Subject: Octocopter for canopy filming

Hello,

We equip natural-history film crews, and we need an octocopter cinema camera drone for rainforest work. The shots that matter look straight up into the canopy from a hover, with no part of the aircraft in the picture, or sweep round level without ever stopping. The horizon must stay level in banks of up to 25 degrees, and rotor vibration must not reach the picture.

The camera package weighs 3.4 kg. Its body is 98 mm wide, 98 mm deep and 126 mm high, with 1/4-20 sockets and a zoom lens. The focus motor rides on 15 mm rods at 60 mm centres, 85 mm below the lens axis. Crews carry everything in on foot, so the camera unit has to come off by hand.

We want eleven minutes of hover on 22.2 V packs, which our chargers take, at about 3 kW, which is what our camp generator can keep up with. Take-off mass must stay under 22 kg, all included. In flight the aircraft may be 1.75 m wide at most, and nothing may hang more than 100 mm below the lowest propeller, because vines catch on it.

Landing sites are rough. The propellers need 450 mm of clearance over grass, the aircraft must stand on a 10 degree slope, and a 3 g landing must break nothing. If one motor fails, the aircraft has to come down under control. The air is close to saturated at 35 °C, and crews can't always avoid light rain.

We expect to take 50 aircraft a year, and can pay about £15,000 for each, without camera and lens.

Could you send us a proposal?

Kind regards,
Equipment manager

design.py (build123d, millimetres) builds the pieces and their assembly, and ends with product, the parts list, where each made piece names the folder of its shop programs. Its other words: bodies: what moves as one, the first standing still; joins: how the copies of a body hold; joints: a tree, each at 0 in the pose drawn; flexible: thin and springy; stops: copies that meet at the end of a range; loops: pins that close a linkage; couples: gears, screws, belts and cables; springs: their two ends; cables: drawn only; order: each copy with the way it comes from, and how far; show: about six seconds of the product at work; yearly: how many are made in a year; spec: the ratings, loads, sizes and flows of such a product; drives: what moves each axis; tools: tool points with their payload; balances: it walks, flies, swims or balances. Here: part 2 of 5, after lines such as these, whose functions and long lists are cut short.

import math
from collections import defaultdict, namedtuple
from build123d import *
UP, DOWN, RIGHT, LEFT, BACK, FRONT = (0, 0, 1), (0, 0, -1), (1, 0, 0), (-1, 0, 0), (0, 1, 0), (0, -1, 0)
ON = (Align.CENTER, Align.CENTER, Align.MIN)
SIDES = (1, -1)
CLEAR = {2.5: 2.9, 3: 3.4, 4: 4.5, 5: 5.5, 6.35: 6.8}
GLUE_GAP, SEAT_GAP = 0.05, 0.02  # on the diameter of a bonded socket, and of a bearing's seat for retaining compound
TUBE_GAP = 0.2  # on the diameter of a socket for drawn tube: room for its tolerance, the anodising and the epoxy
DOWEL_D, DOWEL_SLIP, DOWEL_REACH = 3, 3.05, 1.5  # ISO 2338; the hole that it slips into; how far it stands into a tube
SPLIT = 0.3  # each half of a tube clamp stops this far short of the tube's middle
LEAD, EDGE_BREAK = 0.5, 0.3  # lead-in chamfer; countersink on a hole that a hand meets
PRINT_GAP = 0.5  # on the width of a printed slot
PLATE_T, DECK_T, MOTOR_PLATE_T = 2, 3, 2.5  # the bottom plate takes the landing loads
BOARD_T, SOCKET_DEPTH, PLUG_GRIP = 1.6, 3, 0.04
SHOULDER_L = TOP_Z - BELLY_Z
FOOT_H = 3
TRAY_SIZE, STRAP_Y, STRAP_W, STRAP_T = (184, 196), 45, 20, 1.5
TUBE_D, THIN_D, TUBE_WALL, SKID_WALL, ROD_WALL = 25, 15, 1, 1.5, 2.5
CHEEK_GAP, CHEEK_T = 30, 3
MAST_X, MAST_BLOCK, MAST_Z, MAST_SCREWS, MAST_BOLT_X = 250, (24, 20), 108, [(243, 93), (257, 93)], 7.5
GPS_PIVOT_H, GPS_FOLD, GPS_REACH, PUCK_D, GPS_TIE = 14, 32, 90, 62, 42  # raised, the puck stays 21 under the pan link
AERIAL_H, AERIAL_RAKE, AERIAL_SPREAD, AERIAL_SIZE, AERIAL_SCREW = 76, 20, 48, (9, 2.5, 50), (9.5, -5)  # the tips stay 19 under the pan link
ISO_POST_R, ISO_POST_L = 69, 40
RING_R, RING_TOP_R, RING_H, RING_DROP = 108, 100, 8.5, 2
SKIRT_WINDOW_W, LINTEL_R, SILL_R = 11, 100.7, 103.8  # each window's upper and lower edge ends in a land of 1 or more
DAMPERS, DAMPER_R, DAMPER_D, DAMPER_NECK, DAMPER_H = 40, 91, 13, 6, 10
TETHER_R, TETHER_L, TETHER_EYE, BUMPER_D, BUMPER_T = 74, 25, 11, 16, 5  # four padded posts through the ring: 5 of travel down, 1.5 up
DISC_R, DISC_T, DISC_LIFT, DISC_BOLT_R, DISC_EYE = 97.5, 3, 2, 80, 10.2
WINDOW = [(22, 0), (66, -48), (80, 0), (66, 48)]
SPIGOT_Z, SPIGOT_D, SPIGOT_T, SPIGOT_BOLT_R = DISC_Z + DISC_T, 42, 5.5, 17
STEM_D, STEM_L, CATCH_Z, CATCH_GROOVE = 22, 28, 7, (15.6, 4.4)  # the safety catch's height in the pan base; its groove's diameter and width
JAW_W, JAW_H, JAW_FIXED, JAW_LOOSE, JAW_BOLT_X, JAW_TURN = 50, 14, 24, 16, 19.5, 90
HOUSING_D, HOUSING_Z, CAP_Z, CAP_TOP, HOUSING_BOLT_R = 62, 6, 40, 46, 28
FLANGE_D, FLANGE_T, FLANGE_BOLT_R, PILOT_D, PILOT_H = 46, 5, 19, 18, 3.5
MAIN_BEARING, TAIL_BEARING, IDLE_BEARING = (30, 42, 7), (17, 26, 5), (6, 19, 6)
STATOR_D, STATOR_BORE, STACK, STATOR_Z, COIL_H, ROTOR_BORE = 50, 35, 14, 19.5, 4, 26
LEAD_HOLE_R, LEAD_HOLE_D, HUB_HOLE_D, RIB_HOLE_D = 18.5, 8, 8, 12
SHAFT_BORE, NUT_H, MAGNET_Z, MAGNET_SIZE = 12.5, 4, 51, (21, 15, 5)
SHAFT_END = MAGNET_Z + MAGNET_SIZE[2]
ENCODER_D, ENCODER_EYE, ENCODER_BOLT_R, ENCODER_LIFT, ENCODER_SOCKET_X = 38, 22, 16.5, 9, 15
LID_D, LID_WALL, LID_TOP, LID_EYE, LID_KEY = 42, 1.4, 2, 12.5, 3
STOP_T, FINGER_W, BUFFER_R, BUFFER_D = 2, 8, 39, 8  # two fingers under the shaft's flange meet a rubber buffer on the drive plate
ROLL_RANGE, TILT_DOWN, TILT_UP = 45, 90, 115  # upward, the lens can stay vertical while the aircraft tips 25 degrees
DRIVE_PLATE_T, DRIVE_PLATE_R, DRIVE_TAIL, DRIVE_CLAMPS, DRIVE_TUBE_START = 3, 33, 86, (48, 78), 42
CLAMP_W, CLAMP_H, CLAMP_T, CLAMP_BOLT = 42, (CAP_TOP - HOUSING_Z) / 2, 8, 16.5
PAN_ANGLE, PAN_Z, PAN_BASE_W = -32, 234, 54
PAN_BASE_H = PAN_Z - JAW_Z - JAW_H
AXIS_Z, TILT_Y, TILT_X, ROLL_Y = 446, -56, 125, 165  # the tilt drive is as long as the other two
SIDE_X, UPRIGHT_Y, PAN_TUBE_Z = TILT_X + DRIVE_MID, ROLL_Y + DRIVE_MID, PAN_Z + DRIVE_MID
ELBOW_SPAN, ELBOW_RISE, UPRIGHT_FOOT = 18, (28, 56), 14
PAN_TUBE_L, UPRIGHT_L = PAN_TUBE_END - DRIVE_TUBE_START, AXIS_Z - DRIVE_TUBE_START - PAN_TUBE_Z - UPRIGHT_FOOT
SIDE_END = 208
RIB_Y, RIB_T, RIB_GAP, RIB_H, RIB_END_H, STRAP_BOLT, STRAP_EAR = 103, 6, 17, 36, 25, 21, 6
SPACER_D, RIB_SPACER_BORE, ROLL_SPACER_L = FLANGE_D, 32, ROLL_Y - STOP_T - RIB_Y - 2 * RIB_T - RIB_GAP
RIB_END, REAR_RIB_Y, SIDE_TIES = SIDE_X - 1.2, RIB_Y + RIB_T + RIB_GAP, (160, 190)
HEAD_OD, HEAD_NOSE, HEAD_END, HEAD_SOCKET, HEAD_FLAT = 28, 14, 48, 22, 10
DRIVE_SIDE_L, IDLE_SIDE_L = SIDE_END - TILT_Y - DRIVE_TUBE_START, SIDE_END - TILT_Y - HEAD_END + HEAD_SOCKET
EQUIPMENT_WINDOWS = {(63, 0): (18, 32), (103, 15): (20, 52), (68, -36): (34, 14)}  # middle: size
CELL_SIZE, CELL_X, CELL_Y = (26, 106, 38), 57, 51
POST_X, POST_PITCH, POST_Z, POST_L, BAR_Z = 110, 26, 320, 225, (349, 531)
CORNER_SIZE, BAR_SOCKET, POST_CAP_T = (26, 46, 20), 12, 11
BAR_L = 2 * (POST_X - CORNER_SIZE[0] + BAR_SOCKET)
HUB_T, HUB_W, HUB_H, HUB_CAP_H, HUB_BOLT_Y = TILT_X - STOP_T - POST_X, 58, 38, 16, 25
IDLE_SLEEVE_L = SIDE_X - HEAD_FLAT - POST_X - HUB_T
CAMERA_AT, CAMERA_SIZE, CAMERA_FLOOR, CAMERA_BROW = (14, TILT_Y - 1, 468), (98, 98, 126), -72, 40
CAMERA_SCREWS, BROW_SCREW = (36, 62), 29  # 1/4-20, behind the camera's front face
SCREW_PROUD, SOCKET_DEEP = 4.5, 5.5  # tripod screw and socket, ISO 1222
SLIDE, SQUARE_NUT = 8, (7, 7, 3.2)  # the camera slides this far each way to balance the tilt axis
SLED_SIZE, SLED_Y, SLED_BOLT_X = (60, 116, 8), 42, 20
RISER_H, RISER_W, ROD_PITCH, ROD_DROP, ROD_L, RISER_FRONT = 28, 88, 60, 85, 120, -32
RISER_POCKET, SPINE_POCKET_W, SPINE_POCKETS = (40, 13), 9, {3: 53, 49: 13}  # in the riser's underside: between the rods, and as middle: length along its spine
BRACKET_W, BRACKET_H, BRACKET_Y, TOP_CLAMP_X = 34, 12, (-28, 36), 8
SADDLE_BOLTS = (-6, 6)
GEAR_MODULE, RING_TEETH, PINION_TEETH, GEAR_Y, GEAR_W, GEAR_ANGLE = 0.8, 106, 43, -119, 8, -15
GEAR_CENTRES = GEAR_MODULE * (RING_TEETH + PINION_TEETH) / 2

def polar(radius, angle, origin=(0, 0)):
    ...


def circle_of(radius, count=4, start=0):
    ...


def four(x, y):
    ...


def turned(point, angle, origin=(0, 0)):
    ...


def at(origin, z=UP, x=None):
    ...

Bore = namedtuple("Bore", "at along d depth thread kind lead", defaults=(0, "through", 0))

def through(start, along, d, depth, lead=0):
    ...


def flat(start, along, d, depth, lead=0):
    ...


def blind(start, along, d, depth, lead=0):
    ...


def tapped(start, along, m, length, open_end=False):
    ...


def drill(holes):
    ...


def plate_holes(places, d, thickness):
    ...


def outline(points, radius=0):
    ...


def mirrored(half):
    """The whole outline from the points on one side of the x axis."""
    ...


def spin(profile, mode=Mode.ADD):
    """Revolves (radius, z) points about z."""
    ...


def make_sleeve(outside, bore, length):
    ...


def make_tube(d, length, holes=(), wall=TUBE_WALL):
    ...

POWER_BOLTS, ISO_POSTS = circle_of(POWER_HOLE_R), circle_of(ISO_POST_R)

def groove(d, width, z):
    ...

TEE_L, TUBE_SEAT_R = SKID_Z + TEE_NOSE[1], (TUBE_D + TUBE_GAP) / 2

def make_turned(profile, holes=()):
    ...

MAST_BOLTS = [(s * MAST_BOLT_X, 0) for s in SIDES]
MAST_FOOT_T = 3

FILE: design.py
def make_gps_mast():
    with BuildPart() as mast:
        Cylinder(2.5, GPS_REACH, align=ON)
        Cylinder(4, 5.2, rotation=(0, 90, 0))
        Cylinder(1.53, 5.2, rotation=(0, 90, 0), mode=Mode.SUBTRACT)
        spin([(0, GPS_REACH - 16), (4.5, GPS_REACH - 16), (4.5, GPS_REACH - 4), (15, GPS_REACH - 2), (15, GPS_REACH), (0, GPS_REACH)])
    return mast.part


def make_gps_puck():
    with BuildPart() as puck:
        spin([(0, 0), (PUCK_D / 2 - 6, 0), (PUCK_D / 2, 4), (PUCK_D / 2, 9), (PUCK_D / 2 - 8, 14), (0, 14)])
        fillet(puck.edges().filter_by(GeomType.CIRCLE), 3)
        add(make_sleeve(PUCK_D - 16, PUCK_D - 19, 0.8), mode=Mode.SUBTRACT)  # seam of the base
        with Locations((0, 0, 0.5)):
            with PolarLocations(PUCK_D / 2 - 3.5, 4, start_angle=45):  # screws of the case
                Cylinder(2, 4, align=ON)
    return puck.part


AERIAL_HEAD = Rot(-AERIAL_RAKE, 0, 0) * Pos(0, 0, AERIAL_H)
AERIAL_SOCKETS = [AERIAL_HEAD * Rot(0, s * AERIAL_SPREAD, 0) * Pos(0, 0, 7) for s in SIDES]
AERIAL_HEAD_T, AERIAL_SCREWS = 7, [(s * AERIAL_SCREW[0], AERIAL_SCREW[1]) for s in SIDES]
RECEIVER_Y = -21


def make_aerial_mast():
    head = Plane(AERIAL_HEAD * Rot(90, 0, 0))
    with BuildPart() as mast:
        with Locations(AERIAL_HEAD):
            Box(8, 12, AERIAL_H + 3, align=(Align.CENTER, Align.CENTER, Align.MAX))
        split(bisect_by=Plane.XY)
        with BuildSketch(head):
            add(outline([(-4, -12), (4, -12), (13, -2), (16, 5), (6, 15), (-6, 15), (-16, 5), (-13, -2)]))
            with Locations(AERIAL_SCREWS):
                Circle(4.5)
                Circle(CLEAR[3] / 2, mode=Mode.SUBTRACT)
        extrude(amount=AERIAL_HEAD_T / 2, both=True)
        with BuildSketch(head):  # slits, which the screws close on the aerials and their leads
            with Locations([(s * 14.5, 0) for s in SIDES]):
                Rectangle(20, 32)
        extrude(amount=0.75, both=True, mode=Mode.SUBTRACT)
        Box(MAST_BLOCK[0], CHEEK_GAP - 1, MAST_FOOT_T, align=ON)
        with Locations((0, RECEIVER_Y, MAST_FOOT_T)):  # wall for the receiver
            Box(MAST_BLOCK[0], 2.5, 17, align=(Align.CENTER, Align.MIN, Align.MIN))
            Box(8, -RECEIVER_Y, 8, align=(Align.CENTER, Align.MIN, Align.MIN))
        with Locations(AERIAL_SOCKETS):
            Box(AERIAL_SIZE[0] + PRINT_GAP, AERIAL_SIZE[1] + PRINT_GAP, 20, align=ON, mode=Mode.SUBTRACT)
        drill(plate_holes(MAST_BOLTS, CLEAR[3], MAST_FOOT_T))
    return mast.part


def make_aerial():
    with BuildPart() as aerial:
        Box(*AERIAL_SIZE, align=ON)
        fillet(aerial.edges().filter_by(Axis.Y).group_by(Axis.Z)[-1], 1.5)
    return aerial.part


# ---------------------------------------------------------------- isolator and coupling

DAMPER_PLACES = circle_of(DAMPER_R, DAMPERS)
SPIGOT_BOLTS, RIM_BOLTS = circle_of(SPIGOT_BOLT_R, start=45), circle_of(DISC_BOLT_R)
TETHERS = circle_of(TETHER_R, start=45)
DAMPER_PLATE_HOLES = plate_holes(SPIGOT_BOLTS + RIM_BOLTS + TETHERS, CLEAR[3], PLATE_T) + plate_holes(DAMPER_PLACES, DAMPER_NECK, PLATE_T)
LUG_T, LUG_WASHER = 6, (12, 4.3, 1)  # ISO 7093, above and below each nylon lug; the screws take 1 N m and threadlocker
LUG_Z, LUG_TOP = LUG_WASHER[2], LUG_WASHER[2] + LUG_T


def make_isolator_ring():
    inside, outside, lintel_z = RING_TOP_R - 2, RING_R + 2, RING_H - PLATE_T
    window = extrude(Plane.XZ * outline([(inside, -RING_DROP), (SILL_R, -RING_DROP), (SILL_R, 0), (outside, 0), (outside, RING_H), (LINTEL_R, RING_H),
                                         (LINTEL_R, lintel_z), (inside, lintel_z)]), SKIRT_WINDOW_W / 2, both=True)
    with BuildPart() as ring:
        spin([(78, 0), (82, 0), (82, RING_H - PLATE_T), (RING_TOP_R - 1.5, RING_H - PLATE_T), (RING_R - 3.5, -RING_DROP), (RING_R, -RING_DROP),
              (RING_R, 0), (RING_TOP_R, RING_H), (78, RING_H)])
        with Locations([(x, y, lintel_z) for x, y in RIM_BOLTS]):  # room for the rim screws' nuts
            Cylinder(5, RING_H, align=ON, mode=Mode.SUBTRACT)
        with BuildSketch(Plane.XY.offset(LUG_Z)):  # lugs for the posts
            with PolarLocations(ISO_POST_R + 3, 4):
                RectangleRounded(19, 20, 4)
        extrude(amount=LUG_T)
        with Locations(TETHERS):  # eyes for the tethers
            Cylinder(BUMPER_D / 2 + 1.5, RING_H, align=ON)
            Hole(TETHER_EYE / 2)
        with PolarLocations(0, DAMPERS):
            add(window, mode=Mode.SUBTRACT)
        with BuildSketch():
            with Locations(DAMPER_PLACES):
                Circle(DAMPER_NECK / 2)
            with Locations(ISO_POSTS):
                Circle(CLEAR[4] / 2)
        extrude(amount=RING_H, mode=Mode.SUBTRACT)
    return ring.part


def make_damper():
    neck, top = DAMPER_NECK / 2, DAMPER_H + PLATE_T
    with BuildPart() as damper:
        with BuildSketch(Plane.XZ):
            with BuildLine():
                Polyline((5, 0), (neck, 0), (neck, -PLATE_T), (4, -PLATE_T), (neck, -PLATE_T - 1.5), (1.5, -PLATE_T - 1.5), (1.5, 1))
                ThreePointArc((1.5, 1), (4.5, DAMPER_H / 2), (1.5, DAMPER_H - 1))
                Polyline((1.5, DAMPER_H - 1), (1.5, top + 1.5), (neck, top + 1.5), (4, top), (neck, top), (neck, DAMPER_H), (5, DAMPER_H))
                ThreePointArc((5, DAMPER_H), (DAMPER_D / 2, DAMPER_H / 2), (5, 0))
            make_face()
        revolve(axis=Axis.Z)
    return damper.part


def disc_outline():
    with BuildSketch() as window:
        add(outline(WINDOW))
        fillet(window.vertices().filter_by(lambda v: v.Y != 0), 12)
        fillet(window.vertices().filter_by(lambda v: v.X == WINDOW[0][0]), 20)
        fillet(window.vertices().filter_by(lambda v: v.X == WINDOW[2][0]), 90)
    with BuildSketch() as disc:
        Circle(DISC_R)
        Circle(DISC_EYE / 2, mode=Mode.SUBTRACT)
        with PolarLocations(-2, 4):
            add(window.sketch, mode=Mode.SUBTRACT)
    return disc.sketch


def make_damper_plate():
    with BuildPart() as plate:
        extrude(disc_outline(), PLATE_T)
        drill(DAMPER_PLATE_HOLES)
    return plate.part


def make_isolator_disc():
    with BuildPart() as disc:
        extrude(disc_outline(), DISC_T)
        drill(plate_holes(SPIGOT_BOLTS + RIM_BOLTS, CLEAR[3], DISC_T))
    return disc.part


SPIGOT_H, SPIGOT_BORE = SPIGOT_T + STEM_L, 10
SPIGOT_GROOVE = (*CATCH_GROOVE, SPIGOT_T + JAW_H + CATCH_Z - CATCH_GROOVE[1] / 2)
SPIGOT_PROFILE = [(SPIGOT_BORE / 2, 0), (SPIGOT_D / 2, 0), (SPIGOT_D / 2, SPIGOT_T), (STEM_D / 2, SPIGOT_T), (STEM_D / 2, SPIGOT_H - 1), (STEM_D / 2 - 1, SPIGOT_H), (SPIGOT_BORE / 2, SPIGOT_H)]
SPIGOT_HOLES = [tapped((x, y, 0), UP, 3, SPIGOT_T, True) for x, y in SPIGOT_BOLTS]
FLANGE_BOLTS = circle_of(FLANGE_BOLT_R, start=45)
FRONT_BOLTS, REAR_BOLTS = [p for p in FLANGE_BOLTS if p[1] < 0], [p for p in FLANGE_BOLTS if p[1] > 0]
BASE_SINK, JAW_SINK = 8.5, 7.5
PAN_BASE_HOLES = [*(through((x, y, 0), UP, CLEAR[3], PAN_BASE_H) for x, y in FLANGE_BOLTS), *(flat((x, y, 0), UP, 6, BASE_SINK) for x, y in FRONT_BOLTS),
                  flat((0, 0, 0), UP, STEM_D + TUBE_GAP, PAN_BASE_H - 6, LEAD), through((0, 0, PAN_BASE_H), DOWN, PILOT_D, PAN_BASE_H, LEAD),
                  tapped((PAN_BASE_W / 2, 0, CATCH_Z), LEFT, 8, (PAN_BASE_W - STEM_D) / 2 + 1, True)]
FIXED_JAW_HOLES = [*(through((x, y, 0), UP, CLEAR[3], JAW_H) for x, y in REAR_BOLTS), *(flat((x, y, 0), UP, 6, JAW_SINK) for x, y in REAR_BOLTS),
                   *(tapped((s * JAW_BOLT_X, SPLIT, JAW_H / 2), BACK, 4, 10) for s in SIDES)]
LOOSE_JAW_HOLES = [through((s * JAW_BOLT_X, JAW_LOOSE, JAW_H / 2), FRONT, CLEAR[4], JAW_LOOSE) for s in SIDES]


def make_coupling_spigot():
    with BuildPart() as spigot:
        spin(SPIGOT_PROFILE)
        groove(*SPIGOT_GROOVE)
        drill(SPIGOT_HOLES)
    return spigot.part


def make_pan_base():
    with BuildPart() as base:
        with BuildSketch() as sketch:
            Rectangle(PAN_BASE_W, PAN_BASE_W)
            chamfer(sketch.vertices(), 11)
            fillet(sketch.vertices(), 3)
            with Locations([turned((PAN_BASE_W / 2 + 3, s * 7), face) for face in (90, 180) for s in SIDES] + circle_of(PAN_BASE_W / 2 + 7, start=45)):  # flutes
                Circle(6.5, mode=Mode.SUBTRACT)
        extrude(amount=PAN_BASE_H)
        drill(PAN_BASE_HOLES)
    return base.part


def make_half_clamp(width, depth, height, corner, seats, seat_d, holes):
    """Half of a split clamp on z = 0: its seats' axes lie on y = 0, its back on y = depth."""
    with BuildPart() as half:
        with BuildSketch() as sketch:
            with Locations((0, SPLIT)):
                Rectangle(width, depth - SPLIT, align=(Align.CENTER, Align.MIN))
            fillet(sketch.vertices().group_by(Axis.Y)[-1], corner)
            with Locations([(x, 0) for x in seats]):
                Circle(seat_d / 2, mode=Mode.SUBTRACT)
        extrude(amount=height)
        drill(holes)
    return half.part


def make_fixed_jaw():
    return make_half_clamp(JAW_W, JAW_FIXED, JAW_H, 9, [0], STEM_D, FIXED_JAW_HOLES)


def make_loose_jaw():
    return make_half_clamp(JAW_W, JAW_LOOSE, JAW_H, 2, [0], STEM_D, LOOSE_JAW_HOLES)


CATCH_THREAD, CATCH_PIN, CATCH_TRAVEL, CATCH_HEX = 15, 4, 4, (10, 5)


def make_catch_body():
    """An index plunger M8 x 1, whose pin points to -z."""
    with BuildPart() as body:
        extrude(outline(circle_of(CATCH_HEX[0] / math.sqrt(3), 6)), CATCH_HEX[1])
        spin(shank(8, CATCH_THREAD) + [(0, 0)])
        Hole(CATCH_PIN / 2 + 0.03)
    return body.part


def make_catch_plunger():
    tip, knob = -CATCH_THREAD - CATCH_TRAVEL, CATCH_HEX[1]
    return make_turned([(0, tip), (CATCH_PIN / 2 - 0.4, tip), (CATCH_PIN / 2, tip + 0.4), (CATCH_PIN / 2, knob), (5, knob), (5, knob + 9), (9, knob + 12), (9, knob + 15),
                        (6, knob + 17), (0, knob + 17)])


def make_cam_lever():
    """Its M4 stud points to -z, and the closed lever lies along x."""
    with BuildPart() as lever:
        with BuildSketch(Plane.XZ):
            with Locations((0, 6)):
                Circle(4.5)
            with BuildLine():
                ThreePointArc((0, 10.5), (16, 13), (32, 10))
                Line((32, 10), (31, 7.5))
                ThreePointArc((31, 7.5), (16, 10), (0, 6))
                Line((0, 6), (0, 10.5))
            make_face()
        extrude(amount=4.5, both=True)
        Cylinder(4, 3, align=ON)
        with Locations((0, 0, -25)):
            Cylinder(2, 25, align=ON)
    return lever.part


# ---------------------------------------------------------------- gimbal drive

HOUSING_BOLTS, ENCODER_BOLTS = circle_of(HOUSING_BOLT_R, start=45), circle_of(ENCODER_BOLT_R, 2, 90)
MAIN_SEAT_END, ROTOR_Z, ROTOR_END = HOUSING_Z + MAIN_BEARING[2], STATOR_Z - 2, STATOR_Z + STACK + 2
TAIL_SEAT_Z, ENCODER_Z = CAP_TOP - TAIL_BEARING[2], CAP_TOP + ENCODER_LIFT
LID_H = ENCODER_LIFT + BOARD_T + LID_TOP
STATOR_SEAT_R = (STATOR_D + GLUE_GAP) / 2
MAIN_SEAT_R, TAIL_SEAT_R = ((size[1] + SEAT_GAP) / 2 for size in (MAIN_BEARING, TAIL_BEARING))
MAIN_JOURNAL_R, TAIL_JOURNAL_R = ((size[0] - SEAT_GAP) / 2 for size in (MAIN_BEARING, TAIL_BEARING))
HOUSING_PROFILE = [
    (MAIN_SEAT_R + LEAD, HOUSING_Z), (HOUSING_D / 2 - LEAD, HOUSING_Z), (HOUSING_D / 2, HOUSING_Z + LEAD), (HOUSING_D / 2, CAP_Z - LEAD),
    (HOUSING_D / 2 - LEAD, CAP_Z), (STATOR_SEAT_R + 0.3, CAP_Z), (STATOR_SEAT_R, CAP_Z - 0.3), (STATOR_SEAT_R, STATOR_Z), (24.2, STATOR_Z),
    (24.2, MAIN_SEAT_END + 1.5), (19.75, MAIN_SEAT_END + 1.5), (19.75, MAIN_SEAT_END), (MAIN_SEAT_R, MAIN_SEAT_END), (MAIN_SEAT_R, HOUSING_Z + LEAD)]
HOUSING_HOLES = [tapped((x, y, z), way, 3, 8) for x, y in HOUSING_BOLTS for z, way in ((HOUSING_Z, UP), (CAP_Z, DOWN))]
CAP_PROFILE = [
    (11.75, CAP_Z - 1.5), (STATOR_D / 2 - LEAD, CAP_Z - 1.5), (STATOR_D / 2, CAP_Z - 1), (STATOR_D / 2, CAP_Z), (HOUSING_D / 2, CAP_Z), (HOUSING_D / 2, CAP_TOP - LEAD),
    (HOUSING_D / 2 - LEAD, CAP_TOP), (TAIL_SEAT_R + LEAD, CAP_TOP), (TAIL_SEAT_R, CAP_TOP - LEAD), (TAIL_SEAT_R, TAIL_SEAT_Z), (11.75, TAIL_SEAT_Z)]
CAP_HOLES = [*(through((x, y, CAP_TOP), DOWN, CLEAR[3], 7.5) for x, y in HOUSING_BOLTS), *(tapped((x, y, CAP_TOP), DOWN, 2.5, 7.5, True) for x, y in ENCODER_BOLTS),
             through((LEAD_HOLE_R, 0, CAP_TOP), DOWN, LEAD_HOLE_D, 7.5)]  # the last lets the phase leads out
ROTOR_SEAT_R, MAGNET_SEAT_R = (ROTOR_BORE - 0.03) / 2, (MAGNET_SIZE[1] - GLUE_GAP) / 2
SHAFT_PROFILE = [
    (SHAFT_BORE / 2, -PILOT_H), (PILOT_D / 2 - LEAD, -PILOT_H), (PILOT_D / 2 - 0.02, LEAD - PILOT_H), (PILOT_D / 2 - 0.02, 0), (FLANGE_D / 2, 0), (FLANGE_D / 2, FLANGE_T),
    (16.5, FLANGE_T), (16.5, HOUSING_Z), (MAIN_JOURNAL_R, HOUSING_Z), (MAIN_JOURNAL_R, MAIN_SEAT_END), (14.5, MAIN_SEAT_END + 1), (14.5, ROTOR_Z),
    (ROTOR_SEAT_R, ROTOR_Z), (ROTOR_SEAT_R, ROTOR_END - LEAD), (ROTOR_SEAT_R - LEAD, ROTOR_END), (TAIL_JOURNAL_R, ROTOR_END),
    (TAIL_JOURNAL_R, MAGNET_Z - 0.5), (TAIL_JOURNAL_R - 0.5, MAGNET_Z), (MAGNET_SEAT_R, MAGNET_Z), (MAGNET_SEAT_R, SHAFT_END - 0.3), (MAGNET_SEAT_R - 0.3, SHAFT_END),
    (SHAFT_BORE / 2, SHAFT_END)]

SHAFT_THREAD = (TAIL_BEARING[0], MAGNET_Z, CAP_TOP - 1)  # M17 x 1: diameter, from, to
SHAFT_HOLES = [tapped((x, y, 0), UP, 3, FLANGE_T, True) for x, y in FLANGE_BOLTS]
CLAMP_HEAD_HOLE = 6  # the heads of a clamp's screws stand in the plate on its back
CLAMP_HEADS = [(x, s * CLAMP_BOLT) for x, s in zip(DRIVE_CLAMPS, SIDES)]
CLAMP_BOLTS = [(x, -y) for x, y in CLAMP_HEADS]
EQUIPMENT_HOLES = plate_holes(CLAMP_HEADS, CLAMP_HEAD_HOLE, DRIVE_PLATE_T) + plate_holes(CLAMP_BOLTS, CLEAR[3], DRIVE_PLATE_T)
DRIVE_PLATE_HOLES = (plate_holes([*HOUSING_BOLTS, (BUFFER_R, 0)], CLEAR[3], DRIVE_PLATE_T) + EQUIPMENT_HOLES
                     + plate_holes([(x, 0) for x in DRIVE_CLAMPS], DOWEL_SLIP, DRIVE_PLATE_T))
CLAMP_FITS = [through((0, CLAMP_H, CLAMP_T / 2), FRONT, DOWEL_D, CLAMP_H - TUBE_D / 2 + 1)]  # a dowel locates the half on its plate; a longer one enters the tube too
CLAMP_HOLES = [  # two like halves screw into each other from opposite sides
    *CLAMP_FITS, through((CLAMP_BOLT, CLAMP_H, CLAMP_T / 2), FRONT, CLEAR[3], CLAMP_H),
    tapped((-CLAMP_BOLT, SPLIT, CLAMP_T / 2), BACK, 3, 10.5), tapped((-CLAMP_BOLT, CLAMP_H, CLAMP_T / 2), FRONT, 3, 7)]


def make_drive_housing():
    return make_turned(HOUSING_PROFILE, HOUSING_HOLES)


def make_drive_cap():
    return make_turned(CAP_PROFILE, CAP_HOLES)


def make_drive_shaft():
    return make_turned(SHAFT_PROFILE, SHAFT_HOLES)


def make_drive_plate():
    with BuildPart() as plate:
        with BuildSketch() as sketch:
            Circle(DRIVE_PLATE_R)
            Rectangle(DRIVE_TAIL, CLAMP_W + 2, align=(Align.MIN, Align.CENTER))
            fillet(sketch.vertices().filter_by(lambda v: v.X > 0), 5)
            Circle(FLANGE_D / 2 + 1, mode=Mode.SUBTRACT)
            with Locations((sum(DRIVE_CLAMPS) / 2, 0)):
                Circle(9, mode=Mode.SUBTRACT)
        extrude(amount=DRIVE_PLATE_T)
        drill(DRIVE_PLATE_HOLES)
    return plate.part


def make_stop_plate(least, most):
    spare = math.degrees(math.asin((FINGER_W + BUFFER_D) / 2 / BUFFER_R))
    with BuildPart() as plate:
        with BuildSketch():
            Circle(FLANGE_D / 2)
            for finger in (least - spare, most + spare):
                Rectangle(BUFFER_R + 3, FINGER_W, rotation=finger, align=(Align.MIN, Align.CENTER))
            Circle(PILOT_D / 2 + 0.1, mode=Mode.SUBTRACT)
        extrude(amount=STOP_T)
        drill(plate_holes(FLANGE_BOLTS, 3.2, STOP_T))
    return plate.part


def make_roll_stop():
    return make_stop_plate(-ROLL_RANGE, ROLL_RANGE)


def make_tilt_stop():
    return make_stop_plate(-TILT_UP, TILT_DOWN)


def make_tube_clamp():
    return make_half_clamp(CLAMP_W, CLAMP_H, CLAMP_T, 1, [0], TUBE_D, CLAMP_HOLES)


def make_drive_lid():
    with BuildPart() as lid:
        Cylinder(LID_D / 2, LID_H, align=ON)
        chamfer(lid.edges().sort_by(Axis.Z)[-1], 1.2)
        Cylinder(LID_D / 2 - LID_WALL, LID_H - LID_TOP, align=ON, mode=Mode.SUBTRACT)
        with Locations((LID_D / 2, 0, 0)):  # cable notch
            Box(8, 12, ENCODER_LIFT, align=ON, mode=Mode.SUBTRACT)
        Box(LID_EYE / 2 + 2.5, LID_KEY + PRINT_GAP, LID_H, align=(Align.MAX, Align.CENTER, Align.MIN), mode=Mode.SUBTRACT)  # way for the slip ring's tang
        drill(plate_holes(ENCODER_BOLTS, CLEAR[2.5], LID_H) + plate_holes([(0, 0)], LID_EYE, LID_H))
    return lid.part


SLIP_RING_L = 20
SLIP_RING_Z = SHAFT_END - SLIP_RING_L


def make_slip_ring_rotor():
    top = CAP_TOP + LID_H - SLIP_RING_Z
    with BuildPart() as rotor:
        Cylinder(3.95, top, align=ON)
        with Locations((0, 0, top - LID_TOP)):  # tang
            Box(LID_EYE / 2 + 2, LID_KEY, LID_TOP, align=(Align.MAX, Align.CENTER, Align.MIN))
        Hole(1.5)
    return rotor.part


def make_encoder_board():
    with BuildPart() as board:
        Cylinder(ENCODER_D / 2, BOARD_T, align=ON)
        drill(plate_holes(ENCODER_BOLTS, 2.7, BOARD_T) + plate_holes([(0, 0)], ENCODER_EYE, BOARD_T))
    return board.part


def make_torque_stack():
    with BuildPart() as stack:
        add(make_sleeve(STATOR_D, STATOR_BORE, STACK))
        with PolarLocations(STATOR_BORE / 2, 18):  # slot mouths
            Box(2.4, 1.2, STACK, align=ON, mode=Mode.SUBTRACT)
    return stack.part


def make_torque_windings():
    outer, inner = STATOR_D / 2 - 1.6, STATOR_BORE / 2 + 1.3
    with BuildPart() as windings:
        for face, way in ((0, -1), (STACK, 1)):
            end = face + way * COIL_H
            spin([(inner, face), (outer, face), (outer, end - way), (outer - 1, end), (inner + 1, end), (inner, end - way)])
            with Locations((0, 0, end)):
                with PolarLocations((outer + inner) / 2, 18):  # between the coils
                    Box(8, 0.8, 1.5 * COIL_H, mode=Mode.SUBTRACT)
    return windings.part


def make_torque_rotor():
    outer = STATOR_BORE / 2 - 0.6
    with BuildPart() as rotor:
        add(make_sleeve(2 * outer, ROTOR_BORE, ROTOR_END - ROTOR_Z))
        with PolarLocations(outer, 20):  # between the magnets
            Box(4, 0.5, ROTOR_END - ROTOR_Z, align=ON, mode=Mode.SUBTRACT)
    return rotor.part


def make_bearing_ring(size, outer):
    bore, outside, width = size
    parting = bore + (outside - bore) * 0.32
    with BuildPart() as ring:
        add(make_sleeve(outside, parting + 0.4, width) if outer else make_sleeve(parting, bore, width))
        if outer:  # the shields lie below the faces of the rings
            for z, way in ((0, UP), (width, DOWN)):
                drill([flat((0, 0, z), way, bore + (outside - bore) * 0.7, 0.3)])
    return ring.part


def make_ring_nut():
    with BuildPart() as nut:
        spin([(8.5, 0), (9.9, 0), (11.5, 1), (11.5, NUT_H), (8.5, NUT_H)])
        with PolarLocations(11.5, 4):
            Box(2.4, 3, NUT_H, align=ON, mode=Mode.SUBTRACT)
    return nut.part


# ---------------------------------------------------------------- gimbal frame

ELBOW_HEADS = [p for s, z in zip(SIDES, ELBOW_RISE) for p in ((s * ELBOW_SPAN, s * CLAMP_BOLT), (-s * CLAMP_BOLT, z))]
ELBOW_DOWELS = [(s * ELBOW_SPAN, 0) for s in SIDES] + [(0, z) for z in ELBOW_RISE]
ELBOW_HOLES = (plate_holes(ELBOW_HEADS, CLAMP_HEAD_HOLE, DRIVE_PLATE_T) + plate_holes([(-x, y) for x, y in ELBOW_HEADS], CLEAR[3], DRIVE_PLATE_T)
               + plate_holes(ELBOW_DOWELS, DOWEL_SLIP, DRIVE_PLATE_T))


def dowel_hole(z, side=(1, 0)):
    return through((side[0] * TUBE_D / 2, side[1] * TUBE_D / 2, z), (-side[0], -side[1], 0), DOWEL_SLIP, TUBE_D)


# A dowel at each end of a tube sets its length and its turn, and with them the three axes square to each other
DRIVE_DOWEL, RIB_DOWEL_Y, HEAD_DOWEL = dowel_hole(DRIVE_CLAMPS[1] - DRIVE_TUBE_START), REAR_RIB_Y + RIB_T / 2, HEAD_END - HEAD_SOCKET / 2
PAN_TUBE_HOLES = [DRIVE_DOWEL, dowel_hole(UPRIGHT_Y + ELBOW_SPAN - DRIVE_TUBE_START, (0, 1))]
UPRIGHT_HOLES = [DRIVE_DOWEL, dowel_hole(AXIS_Z - PAN_TUBE_Z - ELBOW_RISE[0] - DRIVE_TUBE_START, (0, 1))]
DRIVE_SIDE_HOLES = [DRIVE_DOWEL, dowel_hole(RIB_DOWEL_Y - TILT_Y - DRIVE_TUBE_START)]
IDLE_SIDE_HOLES = [dowel_hole(HEAD_SOCKET / 2), dowel_hole(RIB_DOWEL_Y - SIDE_END + IDLE_SIDE_L)]


def make_pan_tube():
    return make_tube(TUBE_D, PAN_TUBE_L, PAN_TUBE_HOLES)


def make_upright():
    return make_tube(TUBE_D, UPRIGHT_L, UPRIGHT_HOLES)


def make_drive_side_tube():
    return make_tube(TUBE_D, DRIVE_SIDE_L, DRIVE_SIDE_HOLES)


def make_idle_side_tube():
    return make_tube(TUBE_D, IDLE_SIDE_L, IDLE_SIDE_HOLES)


def make_elbow_plate():
    side, bottom, top = ELBOW_SPAN + 6, -CLAMP_BOLT - 6, ELBOW_RISE[1] + 6
    with BuildPart() as plate:
        extrude(outline([(-side, bottom), (side, bottom), (side, top), (-side, top)], 5), DRIVE_PLATE_T)
        Cylinder(12, DRIVE_PLATE_T, align=ON, mode=Mode.SUBTRACT)
        drill(ELBOW_HOLES)
    return plate.part


def make_equipment_plate():
    top, side, neck, shelf = DRIVE_CLAMPS[0] - 8, 52, 25, 84
    with BuildPart() as plate:
        with BuildSketch():
            add(outline([(top, -side), (96, -side), (96, -22), (122, -22), (122, side), (shelf, side), (shelf, neck), (top, neck)], 6))
            for middle, size in EQUIPMENT_WINDOWS.items():
                with Locations(middle):
                    RectangleRounded(*size, 4, mode=Mode.SUBTRACT)
        extrude(amount=DRIVE_PLATE_T)
        drill(EQUIPMENT_HOLES)
    return plate.part


CRADLE_W = CELL_SIZE[0] + PRINT_GAP + 5


def make_battery_carrier():
    """Lies under the pan drive's tail, along x, with a cradle on each side."""
    start, length, middle = DRIVE_CLAMPS[0] - 7, 45, sum(DRIVE_CLAMPS) / 2
    with BuildPart() as carrier:
        with Locations((start + length / 2, 0, 0)):
            Box(length, 2 * CELL_X, DRIVE_PLATE_T, align=ON)
            with Locations([(0, s * CELL_X, 0) for s in SIDES]):
                Box(length, CRADLE_W, DRIVE_PLATE_T + CELL_SIZE[2], align=ON)
                with Locations((0, 0, DRIVE_PLATE_T)):
                    Box(length, CELL_SIZE[0] + PRINT_GAP, CELL_SIZE[2], align=ON, mode=Mode.SUBTRACT)
        with Locations([(middle, s * CELL_X + t * (CELL_SIZE[0] / 2 + 1.5), 0) for s in SIDES for t in SIDES]):  # gaps for the straps
            Box(STRAP_W + 1, 3, DRIVE_PLATE_T + CELL_SIZE[2], align=ON, mode=Mode.SUBTRACT)
        with Locations([(middle + t * 16.5, s * (CELL_X + CRADLE_W / 2), DRIVE_PLATE_T + CELL_SIZE[2] / 2) for s in SIDES for t in SIDES]):  # windows
            Box(6, CRADLE_W - CELL_SIZE[0], 20, mode=Mode.SUBTRACT)
        drill(plate_holes(CLAMP_HEADS, CLEAR[3], DRIVE_PLATE_T) + plate_holes(CLAMP_BOLTS, CLAMP_HEAD_HOLE + 0.4, DRIVE_PLATE_T))
    return carrier.part


def make_gimbal_pack():
    with BuildPart() as pack:
        Box(*CELL_SIZE, align=ON)
        chamfer(pack.edges(), 2.5)
        with Locations([(0, s * CELL_SIZE[1] / 2, 10) for s in SIDES]):  # charging and supply sockets
            Box(14, 4, 16, align=ON, mode=Mode.SUBTRACT)
    return pack.part


RIB_BOLTS = circle_of(FLANGE_BOLT_R)
RIB_FITS = [blind((s * (SIDE_X - TUBE_D / 2 + 0.5), 0, RIB_T / 2), (-s, 0, 0), DOWEL_D, 10.5 - DOWEL_REACH) for s in SIDES]
RIB_HOLES = [*RIB_FITS, *plate_holes(RIB_BOLTS, CLEAR[3], RIB_T), through((0, 0, RIB_T), DOWN, PILOT_D, RIB_T),
             *(tapped((x, y, RIB_T / 2), LEFT if x > 0 else RIGHT, 3, 7) for x, y in four(RIB_END, STRAP_BOLT))]
RIB_WINDOWS = [[(28, 24), (28, -27), (66, -23)], [(40, 27), (76, -18), (108, 20)], [(87, -21), (127, -18), (127, 15), (118, 15)]]
STRAP_HOLES = [through((s * STRAP_BOLT, STRAP_EAR, RIB_T / 2), FRONT, CLEAR[3], STRAP_EAR) for s in SIDES]
RIB_SPACER_PROFILE = [(RIB_SPACER_BORE / 2, 0), (SPACER_D / 2, 0), (SPACER_D / 2, RIB_GAP), (RIB_SPACER_BORE / 2, RIB_GAP)]
RIB_SPACER_HOLES = [*plate_holes(RIB_BOLTS, CLEAR[3], RIB_GAP), through((*polar(SPACER_D / 2, 45), RIB_GAP / 2), (-1, -1, 0), RIB_HOLE_D, 14)]
ROLL_SINK = ROLL_SPACER_L - 5.5
ROLL_SPACER_PROFILE = [(14, 0), (SPACER_D / 2, 0), (SPACER_D / 2, ROLL_SPACER_L), (PILOT_D / 2 + LEAD, ROLL_SPACER_L), (PILOT_D / 2, ROLL_SPACER_L - LEAD),
                       (PILOT_D / 2, ROLL_SINK), (14, ROLL_SINK)]
ROLL_SPACER_HOLES = [*(tapped((x, y, 0), UP, 3, 8) for x, y in RIB_BOLTS), *(flat((x, y, 0), UP, 6, ROLL_SINK) for x, y in FLANGE_BOLTS),
                     *(through((x, y, 0), UP, CLEAR[3], ROLL_SPACER_L) for x, y in FLANGE_BOLTS)]


def make_roll_rib():
    shape = outline(mirrored([(-RIB_END, RIB_END_H), (-24, RIB_H), (24, RIB_H), (RIB_END, RIB_END_H)]))
    windows = [outline([(s * x, y) for x, y in points], 3.5) for points in RIB_WINDOWS for s in SIDES]
    with BuildPart() as rib:
        with BuildSketch():
            add(shape)
            add(windows, mode=Mode.SUBTRACT)
            with Locations([(s * SIDE_X, 0) for s in SIDES]):
                Circle(TUBE_D / 2, mode=Mode.SUBTRACT)
        extrude(amount=RIB_T)
        drill(RIB_HOLES)
    return rib.part


def make_tube_strap():
    with BuildPart() as strap:
        with BuildSketch() as sketch:
            Circle(TUBE_D / 2 + 4)
            Rectangle(2 * RIB_END_H, 2 * STRAP_EAR)
            split(bisect_by=Plane.ZX.offset(SPLIT))
            fillet(sketch.vertices().filter_by(lambda v: v.Y > 1 and abs(v.X) < STRAP_BOLT), 3.2)
            Circle(TUBE_D / 2, mode=Mode.SUBTRACT)
        extrude(amount=RIB_T)
        drill(STRAP_HOLES)
    return strap.part


def make_rib_spacer():
    return make_turned(RIB_SPACER_PROFILE, RIB_SPACER_HOLES)


def make_roll_spacer():
    return make_turned(ROLL_SPACER_PROFILE, ROLL_SPACER_HOLES)


BEARING_HEAD_PROFILE = [
    (0, -HEAD_NOSE), (9, -HEAD_NOSE), (HEAD_OD / 2, 5 - HEAD_NOSE), (HEAD_OD / 2, HEAD_END), (TUBE_SEAT_R + LEAD, HEAD_END),
    (TUBE_SEAT_R, HEAD_END - LEAD), (TUBE_SEAT_R, HEAD_END - HEAD_SOCKET), (0, HEAD_END - HEAD_SOCKET)]
HEAD_FLAT_END = 16
BEARING_HEAD_FITS = [flat((-HEAD_FLAT, 0, 0), RIGHT, IDLE_BEARING[1] + SEAT_GAP, IDLE_BEARING[2]), through((-HEAD_OD / 2, 0, HEAD_DOWEL), RIGHT, DOWEL_D, HEAD_OD)]
BEARING_HEAD_HOLES = [*BEARING_HEAD_FITS, through((-HEAD_FLAT, 0, 0), RIGHT, 16, HEAD_OD)]
IDLE_SLEEVE_PROFILE = [(3.1, 0), (7, 0), (7, 3), (4.9, IDLE_SLEEVE_L - 1), (4.9, IDLE_SLEEVE_L), (3.1, IDLE_SLEEVE_L)]


def make_bearing_head():
    with BuildPart() as head:
        spin(BEARING_HEAD_PROFILE)
        with Locations((-HEAD_FLAT, 0, HEAD_FLAT_END)):
            Box(HEAD_OD, HEAD_OD, HEAD_END, align=(Align.MAX, Align.CENTER, Align.MAX), mode=Mode.SUBTRACT)
        drill(BEARING_HEAD_HOLES)
    return head.part


def make_idle_sleeve():
    return make_turned(IDLE_SLEEVE_PROFILE)


# ---------------------------------------------------------------- camera cage

SEATS = [s * POST_PITCH / 2 for s in SIDES]
HUB_SEAT, POST_CAP_SINK = 9.4, 3.2  # where the hub's screws bear; depth of a cap's counterbore


def hub_threads(height):
    return [tapped((s * HUB_BOLT_Y, HUB_T, height / 2), FRONT, 3, HUB_T, True) for s in SIDES]


TILT_HUB_HOLES = [*hub_threads(HUB_H), flat((0, HUB_T, HUB_H / 2), FRONT, PILOT_D, PILOT_H - STOP_T + 0.5), through((0, HUB_T, HUB_H / 2), FRONT, HUB_HOLE_D, HUB_T),
                  *(through((x, HUB_T, HUB_H / 2 + z), FRONT, CLEAR[3], HUB_T) for x, z in FLANGE_BOLTS),
                  *(flat((x, SPLIT, HUB_H / 2 + z), BACK, 6, HUB_SEAT - SPLIT) for x, z in FLANGE_BOLTS)]
IDLE_HUB_HOLES = [*hub_threads(HUB_CAP_H), tapped((0, HUB_T, HUB_CAP_H / 2), FRONT, 6, HUB_T, True)]
HUB_CAP_HOLES = [through((x, POST_CAP_T, HUB_CAP_H / 2), FRONT, d, POST_CAP_T) for x, d in ((-HUB_BOLT_Y, CLEAR[3]), (0, HUB_HOLE_D), (HUB_BOLT_Y, CLEAR[3]))]
CORNER_HOLES = [tapped((0, SPLIT, CORNER_SIZE[2] / 2), BACK, 4, 11),
                *(blind((x, CORNER_SIZE[0], CORNER_SIZE[2] / 2), FRONT, THIN_D + TUBE_GAP, BAR_SOCKET, LEAD) for x in SEATS)]
POST_CAP_HOLES = [flat((0, POST_CAP_T, CORNER_SIZE[2] / 2), FRONT, 7.5, POST_CAP_SINK), through((0, POST_CAP_T, CORNER_SIZE[2] / 2), FRONT, CLEAR[4], POST_CAP_T)]

SADDLE_HOLES = [tapped((0, POST_CAP_T, CORNER_SIZE[2] / 2 + z), FRONT, m, POST_CAP_T - SPLIT, True) for z, m in ((0, 4), *((z, 3) for z in SADDLE_BOLTS))]


def make_tilt_hub():
    return make_half_clamp(HUB_W, HUB_T, HUB_H, 1.5, SEATS, THIN_D, TILT_HUB_HOLES)


def make_idle_hub():
    return make_half_clamp(HUB_W, HUB_T, HUB_CAP_H, 1.5, SEATS, THIN_D, IDLE_HUB_HOLES)


def make_hub_cap():
    return make_half_clamp(HUB_W, POST_CAP_T, HUB_CAP_H, 1, SEATS, THIN_D, HUB_CAP_HOLES)


def make_corner_block():
    return make_half_clamp(CORNER_SIZE[1], CORNER_SIZE[0], CORNER_SIZE[2], 1.5, SEATS, THIN_D, CORNER_HOLES)


def make_post_cap():
    return make_half_clamp(CORNER_SIZE[1], POST_CAP_T, CORNER_SIZE[2], 8, SEATS, THIN_D, POST_CAP_HOLES)


def make_bar_saddle():
    return make_half_clamp(CORNER_SIZE[1], POST_CAP_T, CORNER_SIZE[2], 3, SEATS, THIN_D, SADDLE_HOLES)


def make_cage_post():
    return make_tube(THIN_D, POST_L)


def make_cage_bar():
    return make_tube(THIN_D, BAR_L)


def make_accessory_rod():
    return make_tube(THIN_D, ROD_L, wall=ROD_WALL)


# The camera plate, riser and top bracket are drawn about the middle of the camera's front face.
BARS_Y = TILT_Y - CAMERA_AT[1]
SLED_BOLTS, BRACKET_BOLT = [(s * SLED_BOLT_X + x, BARS_Y) for s in SIDES for x in SADDLE_BOLTS], (TOP_CLAMP_X - CAMERA_AT[0], BARS_Y)
HEAD_SINK = 3.5
SLED_HOLES = [*plate_holes(SLED_BOLTS, CLEAR[3], SLED_SIZE[2]), *(flat((x, y, SLED_SIZE[2]), DOWN, 6, HEAD_SINK) for x, y in SLED_BOLTS)]
ROD_Z, RISER_WEB = ROD_DROP + CAMERA_FLOOR, 2
RISER_BAR = 18
RISER_HOLES = [*plate_holes([(0, y) for y in CAMERA_SCREWS], CLEAR[6.35], RISER_H),
               *(through((s * ROD_PITCH / 2, RISER_FRONT, ROD_Z), BACK, THIN_D + TUBE_GAP, RISER_BAR, LEAD) for s in SIDES),
               *(tapped((s * RISER_W / 2, RISER_FRONT + RISER_BAR / 2, ROD_Z), (-s, 0, 0), 4, (RISER_W - ROD_PITCH) / 2, True) for s in SIDES)]
BRACKET_FOOT, BRACKET_SEAT, NUT_WAY = 8, 5, 4  # the camera screw's head is sunk to pass under the clamp
BRACKET_HOLES = [flat((0, BROW_SCREW, BRACKET_FOOT), DOWN, 10.5, BRACKET_FOOT - BRACKET_SEAT), through((0, BROW_SCREW, 0), UP, CLEAR[6.35], BRACKET_FOOT)]


def make_camera_plate():
    with BuildPart() as plate:
        with BuildSketch():
            with Locations((0, SLED_SIZE[1] / 2 - SLED_Y + 6)):
                RectangleRounded(*SLED_SIZE[:2], 6)
            with Locations((0, sum(CAMERA_SCREWS) / 2)):
                SlotCenterToCenter(CAMERA_SCREWS[1] - CAMERA_SCREWS[0] + 2 * SLIDE, CLEAR[6.35], rotation=90, mode=Mode.SUBTRACT)
                with Locations([(s * 18, -8) for s in SIDES]):
                    SlotOverall(64, 13, rotation=90, mode=Mode.SUBTRACT)
        extrude(amount=SLED_SIZE[2])
        drill(SLED_HOLES)
    return plate.part


def make_rod_riser():
    """Drawn upside down, on the face that meets the camera."""
    ribs = (8, 34, 60)
    with BuildPart() as riser:
        with Locations((0, RISER_FRONT, 0)):
            Box(RISER_W, ribs[-1] + 10 - RISER_FRONT, RISER_WEB, align=(Align.CENTER, Align.MIN, Align.MIN))
        with BuildSketch() as sketch:
            with Locations((0, RISER_FRONT)):
                Rectangle(RISER_W, RISER_BAR, align=(Align.CENTER, Align.MIN))
                Rectangle(14, ribs[-1] + 10 - RISER_FRONT, align=(Align.CENTER, Align.MIN))
            with Locations([(0, y) for y in ribs]):
                Rectangle(RISER_W, 4)
            fillet(sketch.vertices().filter_by(lambda v: abs(v.X) < 8 and v.Y < ribs[-1] + 5), 5.5)
        extrude(amount=RISER_H)
        with BuildSketch(Plane.XY.offset(RISER_WEB)):  # lightening pockets
            with Locations((0, RISER_FRONT + RISER_BAR / 2)):
                RectangleRounded(*RISER_POCKET, SPINE_POCKET_W / 2)
            for y, length in SPINE_POCKETS.items():
                with Locations((0, y)):
                    SlotOverall(length, SPINE_POCKET_W, rotation=90)
        extrude(amount=RISER_H, mode=Mode.SUBTRACT)
        drill(RISER_HOLES)
    return riser.part


def make_top_bracket():
    front, rear = BRACKET_Y
    with BuildPart() as bracket:
        with BuildSketch():
            with Locations((0, (front + rear) / 2)):
                RectangleRounded(BRACKET_W, rear - front, 5)
        extrude(amount=BRACKET_FOOT)
        with Locations((0, BARS_Y, 0)):
            Box(BRACKET_W, 36, BRACKET_H, align=ON)
        for travel, width, depth in ((2 * SLIDE, CLEAR[4], BRACKET_H), (2 * SLIDE + SQUARE_NUT[0], SQUARE_NUT[0] + 0.3, NUT_WAY)):  # for the clamp's screw and nut
            with BuildSketch():
                with Locations(BRACKET_BOLT):
                    SlotCenterToCenter(travel, width, rotation=90)
            extrude(amount=depth, mode=Mode.SUBTRACT)
        drill(BRACKET_HOLES)
    return bracket.part


CAMERA_THREADS = [Bore(start, way, 6.35, SOCKET_DEEP, SOCKET_DEEP) for start, way in (*(((0, y, CAMERA_FLOOR), UP) for y in CAMERA_SCREWS), ((0, BROW_SCREW, CAMERA_BROW), DOWN))]
LONG_SCREW_L, SHORT_SCREW_L = SLED_SIZE[2] + RISER_H + SCREW_PROUD, BRACKET_SEAT + SCREW_PROUD
LENS_MOUNT, THROAT_D, THROAT_L = -30, 54, 7  # Canon EF mount


def make_camera_body():
    width, depth, height = CAMERA_SIZE
    roof = CAMERA_FLOOR + height
    side = outline([(0, CAMERA_FLOOR), (depth, CAMERA_FLOOR), (depth, roof), (50, roof), (37, CAMERA_BROW), (0, CAMERA_BROW)])
    with BuildPart() as body:
        extrude(Plane.YZ * side, width / 2, both=True)
        chamfer(body.edges().filter_by(Axis.Z).filter_by(lambda e: e.length > 50), 5)
        with Locations([(s * width / 2, 0, CAMERA_BROW) for s in SIDES]):  # sloping shoulders
            Box(18, 74, 18, rotation=(0, 45, 0), mode=Mode.SUBTRACT)
        with Locations([(0, y, roof) for y in range(58, 94, 8)]):  # fan outlet
            Box(70, 4, 5, mode=Mode.SUBTRACT)
        with Locations([(s * width / 2, y, -38) for s in SIDES for y in range(12, 40, 7)]):  # side intakes
            Box(4, 3.5, 44, mode=Mode.SUBTRACT)
        with Locations((width / 2, 68, -14)):  # media bay
            Box(18, 58, 76, align=(Align.MIN, Align.CENTER, Align.CENTER))
            with Locations((9, -29, 0)):
                Box(9, 6, 56, mode=Mode.SUBTRACT)
        with Locations((0, depth, -8)):  # rear module contacts
            Box(70, 5, 90, mode=Mode.SUBTRACT)
        with BuildSketch(Plane.XZ):  # mount plate
            RectangleRounded(68, 72, 10)
        extrude(amount=10)
        with Locations(at((0, -10, 0), FRONT, RIGHT)):
            with Locations(four(28, 30)):
                Cylinder(3, 1.5, align=ON)
            Cylinder(33, -LENS_MOUNT - 10, align=ON)
            with Locations((0, 0, 6), (0, 0, 13)):  # locking ring
                Cylinder(37, 4.5, align=ON)
        with Locations(at((38, 0, -50), FRONT)):  # record button
            Cylinder(6, 1.5, align=ON)
            Cylinder(4.5, 4, align=ON)
        with Locations(at((39, 0, 7), FRONT)):  # sync socket
            add(make_sleeve(9.6, 5, 5))
        with Locations([at((width / 2, 16, 14), RIGHT), at((width / 2, 30, 14), RIGHT)]):
            Cylinder(5, 3, align=ON)
        drill([*CAMERA_THREADS, flat((0, LENS_MOUNT, 0), BACK, THROAT_D, THROAT_L + 1, LEAD)])
    return body.part


def gear_outline(teeth):
    """Involute teeth at 20 degrees with a little backlash; one tooth points along x."""
    pitch = GEAR_MODULE * teeth / 2
    base = pitch * math.cos(math.radians(20))

    def involute(r):
        angle = math.acos(min(base / r, 1))
        return math.degrees(math.tan(angle) - angle)

    half = 90 / teeth - math.degrees(0.05 / pitch) + involute(pitch)
    flank = [(r, half - involute(r)) for r in (pitch - 1.25 * GEAR_MODULE, pitch, pitch + GEAR_MODULE)]
    tooth = [(r, -a) for r, a in flank] + flank[::-1]
    return outline([polar(r, a + k * 360 / teeth) for k in range(teeth) for r, a in tooth])


# The lens and the focus motor are drawn along z, forward from the camera's front face.
FOCUS_RING = (104, 128)


def make_lens_barrel():
    tail = -LENS_MOUNT - THROAT_L
    with BuildPart() as barrel:
        spin([(0, tail), (THROAT_D / 2 - 0.03, tail), (THROAT_D / 2 - 0.03, -LENS_MOUNT), (33, -LENS_MOUNT), (33, 34), (38, 42),
              (38, 66), (39.5, 67), (39.5, 90), (38.5, 91), (38.5, FOCUS_RING[0] - 4),
              (40.5, FOCUS_RING[0] - 0.2), (38, FOCUS_RING[0] - 0.2), (38, FOCUS_RING[1] + 0.2), (41, FOCUS_RING[1] + 0.2), (41, 140), (39.5, 141), (39.5, 146),
              (41, 147), (41, 157), (38, 157), (38, 150), (34, 146), (34, 143), (28, 138), (28, 130), (0, 130)])
        with Locations((0, 0, 69)):  # ribs of the zoom ring
            with PolarLocations(39.5, 36):
                Box(1.2, 2.4, 19, align=ON, mode=Mode.SUBTRACT)
    return barrel.part


def make_lens_glass():
    with BuildPart() as glass:
        with BuildSketch(Plane.XZ):
            with BuildLine():
                Polyline((0, 145), (0, 130), (28, 130), (28, 138))
                RadiusArc((28, 138), (0, 145), -59.5)
            make_face()
        revolve(axis=Axis.Z)
    return glass.part


def make_focus_ring():
    with BuildPart() as ring:
        with Locations((0, 0, FOCUS_RING[0])):
            Cylinder(41, FOCUS_RING[1] - FOCUS_RING[0], align=ON)
        extrude(Plane.XY.offset(-GEAR_Y - GEAR_W) * gear_outline(RING_TEETH), GEAR_W)
        Hole(38.2, FOCUS_RING[1])
    return ring.part


PINION_AT = polar(GEAR_CENTRES, GEAR_ANGLE)
FOCUS_FACE = -GEAR_Y - GEAR_W - 1

def make_focus_motor():
    x, y = PINION_AT
    with BuildPart() as motor:
        with BuildSketch(Plane.XY.offset(FOCUS_FACE - 26)):
            with Locations((54, -78)):
                RectangleRounded(27, 72, 3)
            with Locations((x + 3, -28)):
                RectangleRounded(25, 48, 5)
        extrude(amount=26)
        with BuildSketch(Plane.XY.offset(FOCUS_FACE - 20)):  # clamp for a 15 mm rod
            with Locations((ROD_PITCH / 2, -ROD_DROP)):
                Circle(12)
                Rectangle(14, 20, align=(Align.MIN, Align.CENTER))
                with Locations((0, -14)):
                    Rectangle(9, 12)
                Circle(THIN_D / 2, mode=Mode.SUBTRACT)
                Rectangle(1, 22, align=(Align.CENTER, Align.MAX), mode=Mode.SUBTRACT)
        extrude(amount=14)
        with Locations(at((ROD_PITCH / 2 + 8, -ROD_DROP - 16, FOCUS_FACE - 13), LEFT)):  # its thumb screw
            Cylinder(2, 16, align=ON)
            with Locations((0, 0, 12.5)):
                Cylinder(5.5, 6, align=ON)
        with Locations(at((67, -100, FOCUS_FACE - 13), RIGHT)):  # angled plug
            Cylinder(4.5, 19, align=ON)
        with Locations(at((81, -100, FOCUS_FACE - 13), BACK)):
            Cone(4.4, 2.5, 36, align=ON)
        drill([flat((x, y, FOCUS_FACE), DOWN, 6.06, 14)])
    return motor.part


def make_focus_gear():
    with BuildPart() as gear:
        extrude(gear_outline(PINION_TEETH), GEAR_W)
        with Locations((0, 0, -15)):
            Cylinder(3, 15, align=ON)
        with Locations((0, 0, GEAR_W)):
            with PolarLocations(9, 3, start_angle=70):
                Cylinder(2, 1, align=ON)
    return gear.part


def make_cloverleaf():
    with BuildPart() as aerial:
        with Locations(at((-3, 0, 1), RIGHT)):  # angled plug
            Cylinder(3.5, 15, align=ON)
        Cylinder(1.8, 30, align=ON)
        with Locations((0, 0, 36)):
            Sphere(9.5)
    return aerial.part


def make_stub_aerial(tube_d):
    """On a plug for the end of a tube."""
    with BuildPart() as aerial:
        spin([(0, -6), (tube_d / 2 - TUBE_WALL - 0.05, -6), (tube_d / 2 - TUBE_WALL - 0.05, 0), (tube_d / 2, 0), (tube_d / 2, 1), (0, 1)])
        with Locations((tube_d / 2 - 5, 0, 1)):
            Cone(2.5, 1.6, 16, align=ON)
            with Locations((0, 0, 16)):
                Cylinder(2.2, 11, align=ON)
    return aerial.part


def make_post_plug():
    with BuildPart() as plug:
        spin([(0, -6), (THIN_D / 2 - TUBE_WALL - 0.05, -6), (THIN_D / 2 - TUBE_WALL - 0.05, 0), (8.5, 0), (8.5, 6), (7.5, 7), (0, 7)])
    return plug.part


def make_end_cap(tube_d):
    bore = tube_d / 2 - TUBE_WALL - 0.05
    return make_turned([(0, 0), (bore - 1, 0), (bore - 1, -6), (bore, -6), (bore, 0), (tube_d / 2, 0), (tube_d / 2 - LEAD, 1), (0, 1)])


def make_whip():
    with BuildPart() as whip:
        with BuildLine(Plane.XZ) as path:
            Line((0, 0), (0, 65))
            TangentArc((0, 65), (12, 132), tangent=(0, 1))
        with BuildSketch():
            Circle(3)
        sweep(path=path.line)
        with Locations(at(path.line @ 1, path.line % 1)):
            Cylinder(4.5, 18, align=ON)
    return whip.part


# ---------------------------------------------------------------- standard fasteners

CAP_HEADS = {2.5: (4.5, 2), 3: (5.5, 2.5), 4: (7, 3), 5: (8.5, 4), 6: (10, 5), 6.35: (9.5, 4.76)}  # head diameter, key
BUTTON_HEADS = {3: (5.7, 1.65, 2), 4: (7.6, 2.2, 2.5)}  # head diameter, height, key
WASHERS = {5: (10, 5.3, 1), 6: (12, 6.4, 1.6)}  # outside, bore, thickness


def hex_socket(key, top, depth):
    extrude(Plane.XY.offset(top) * outline(circle_of(key / math.sqrt(3), 6)), -depth, mode=Mode.SUBTRACT)


def shank(m, length):
    return [(0, -length), (0.38 * m, -length), (m / 2, 0.12 * m - length), (m / 2, 0)]


def make_cap_screw(m, length):
    head, key = CAP_HEADS[m]
    with BuildPart() as screw:
        spin([*shank(m, length), (head / 2, 0), (head / 2, 0.9 * m), (0.45 * head, m), (0, m)])
        hex_socket(key, m, 0.55 * m)
    return screw.part


def make_button_screw(m, length):
    head, height, key = BUTTON_HEADS[m]
    with BuildPart() as screw:
        spin([*shank(m, length), (head / 2, 0), (head / 2, 0.15 * height), (0.42 * head, 0.6 * height), (0.26 * head, height), (0, height)])
        hex_socket(key, height, 0.6 * height)
    return screw.part


SHOULDER_SCREWS = {4: (9, 4, 3, 8), 5: (10, 4.5, 3, 9.5)}  # thread: head diameter and height, key, length of thread


def make_shoulder_screw(d, m):
    head, height, key, thread = SHOULDER_SCREWS[m]
    r = d / 2 - 0.01
    with BuildPart() as screw:
        spin([*shank(m, SHOULDER_L + thread)[:-1], (m / 2, -SHOULDER_L), (r - 0.2, -SHOULDER_L), (r, 0.2 - SHOULDER_L), (r, 0), (head / 2, 0), (head / 2, height), (0, height)])
        hex_socket(key, height, 0.55 * height)
    return screw.part


def make_dowel(length):
    r = DOWEL_D / 2
    return make_turned([(0, 0), (r - 0.3, 0), (r, 0.3), (r, length - 0.3), (r - 0.3, length), (0, length)])


def make_set_screw(m, length):
    with BuildPart() as screw:
        spin([*shank(m, length), (0, 0)])
        hex_socket(m / 2, 0, m / 2)
    return screw.part


def make_nut(locking):
    with BuildPart() as nut:
        extrude(outline(circle_of(5.5 / math.sqrt(3), 6)), 2.4)
        if locking:
            spin([(0, 2.4), (2.6, 2.4), (2.2, 4), (0, 4)])
        Hole(1.5)
    return nut.part


def make_square_nut():
    with BuildPart() as nut:
        Box(*SQUARE_NUT, align=ON)
        Hole(2)
    return nut.part


def make_wing_nut(m):
    wings = outline([(x * m, z * m) for x, z in ((-0.8, 0.4), (0.8, 0.4), (1.9, 1.2), (2.5, 2.3), (1.7, 2.6), (0.7, 1.3), (-0.7, 1.3), (-1.7, 2.6), (-2.5, 2.3), (-1.9, 1.2))])
    with BuildPart() as nut:
        Cone(m, 0.8 * m, 1.3 * m, align=ON)
        extrude(Plane.XZ * wings, 0.2 * m, both=True)
        Hole(m / 2)
    return nut.part


def make_e_clip(d, outside, thickness):
    with BuildPart() as clip:
        add(make_sleeve(outside, d, thickness))
        Box(outside, 0.82 * d, thickness, align=(Align.MIN, Align.CENTER, Align.MIN), mode=Mode.SUBTRACT)
    return clip.part


def make_bush():
    return make_turned([(3.02, 0), (6, 0), (6, 1), (4.02, 1), (4.02, 5.5), (3.6, 6), (3.02, 6)])


def make_foot():
    return make_turned([(0, 0), (0, -FOOT_H), (4.2, -FOOT_H), (5, 0)])


# ---------------------------------------------------------------- where every copy goes, and in which order

PLACES, BODIES, JOINS, JOINTS, DRIVES = defaultdict(list), defaultdict(list, frame=[]), [], [], []
LOOPS, STOPS, SPRINGS, CABLES = [], [], [], []


def rounded(vector):
    return [round(v, 4) + 0 for v in vector]
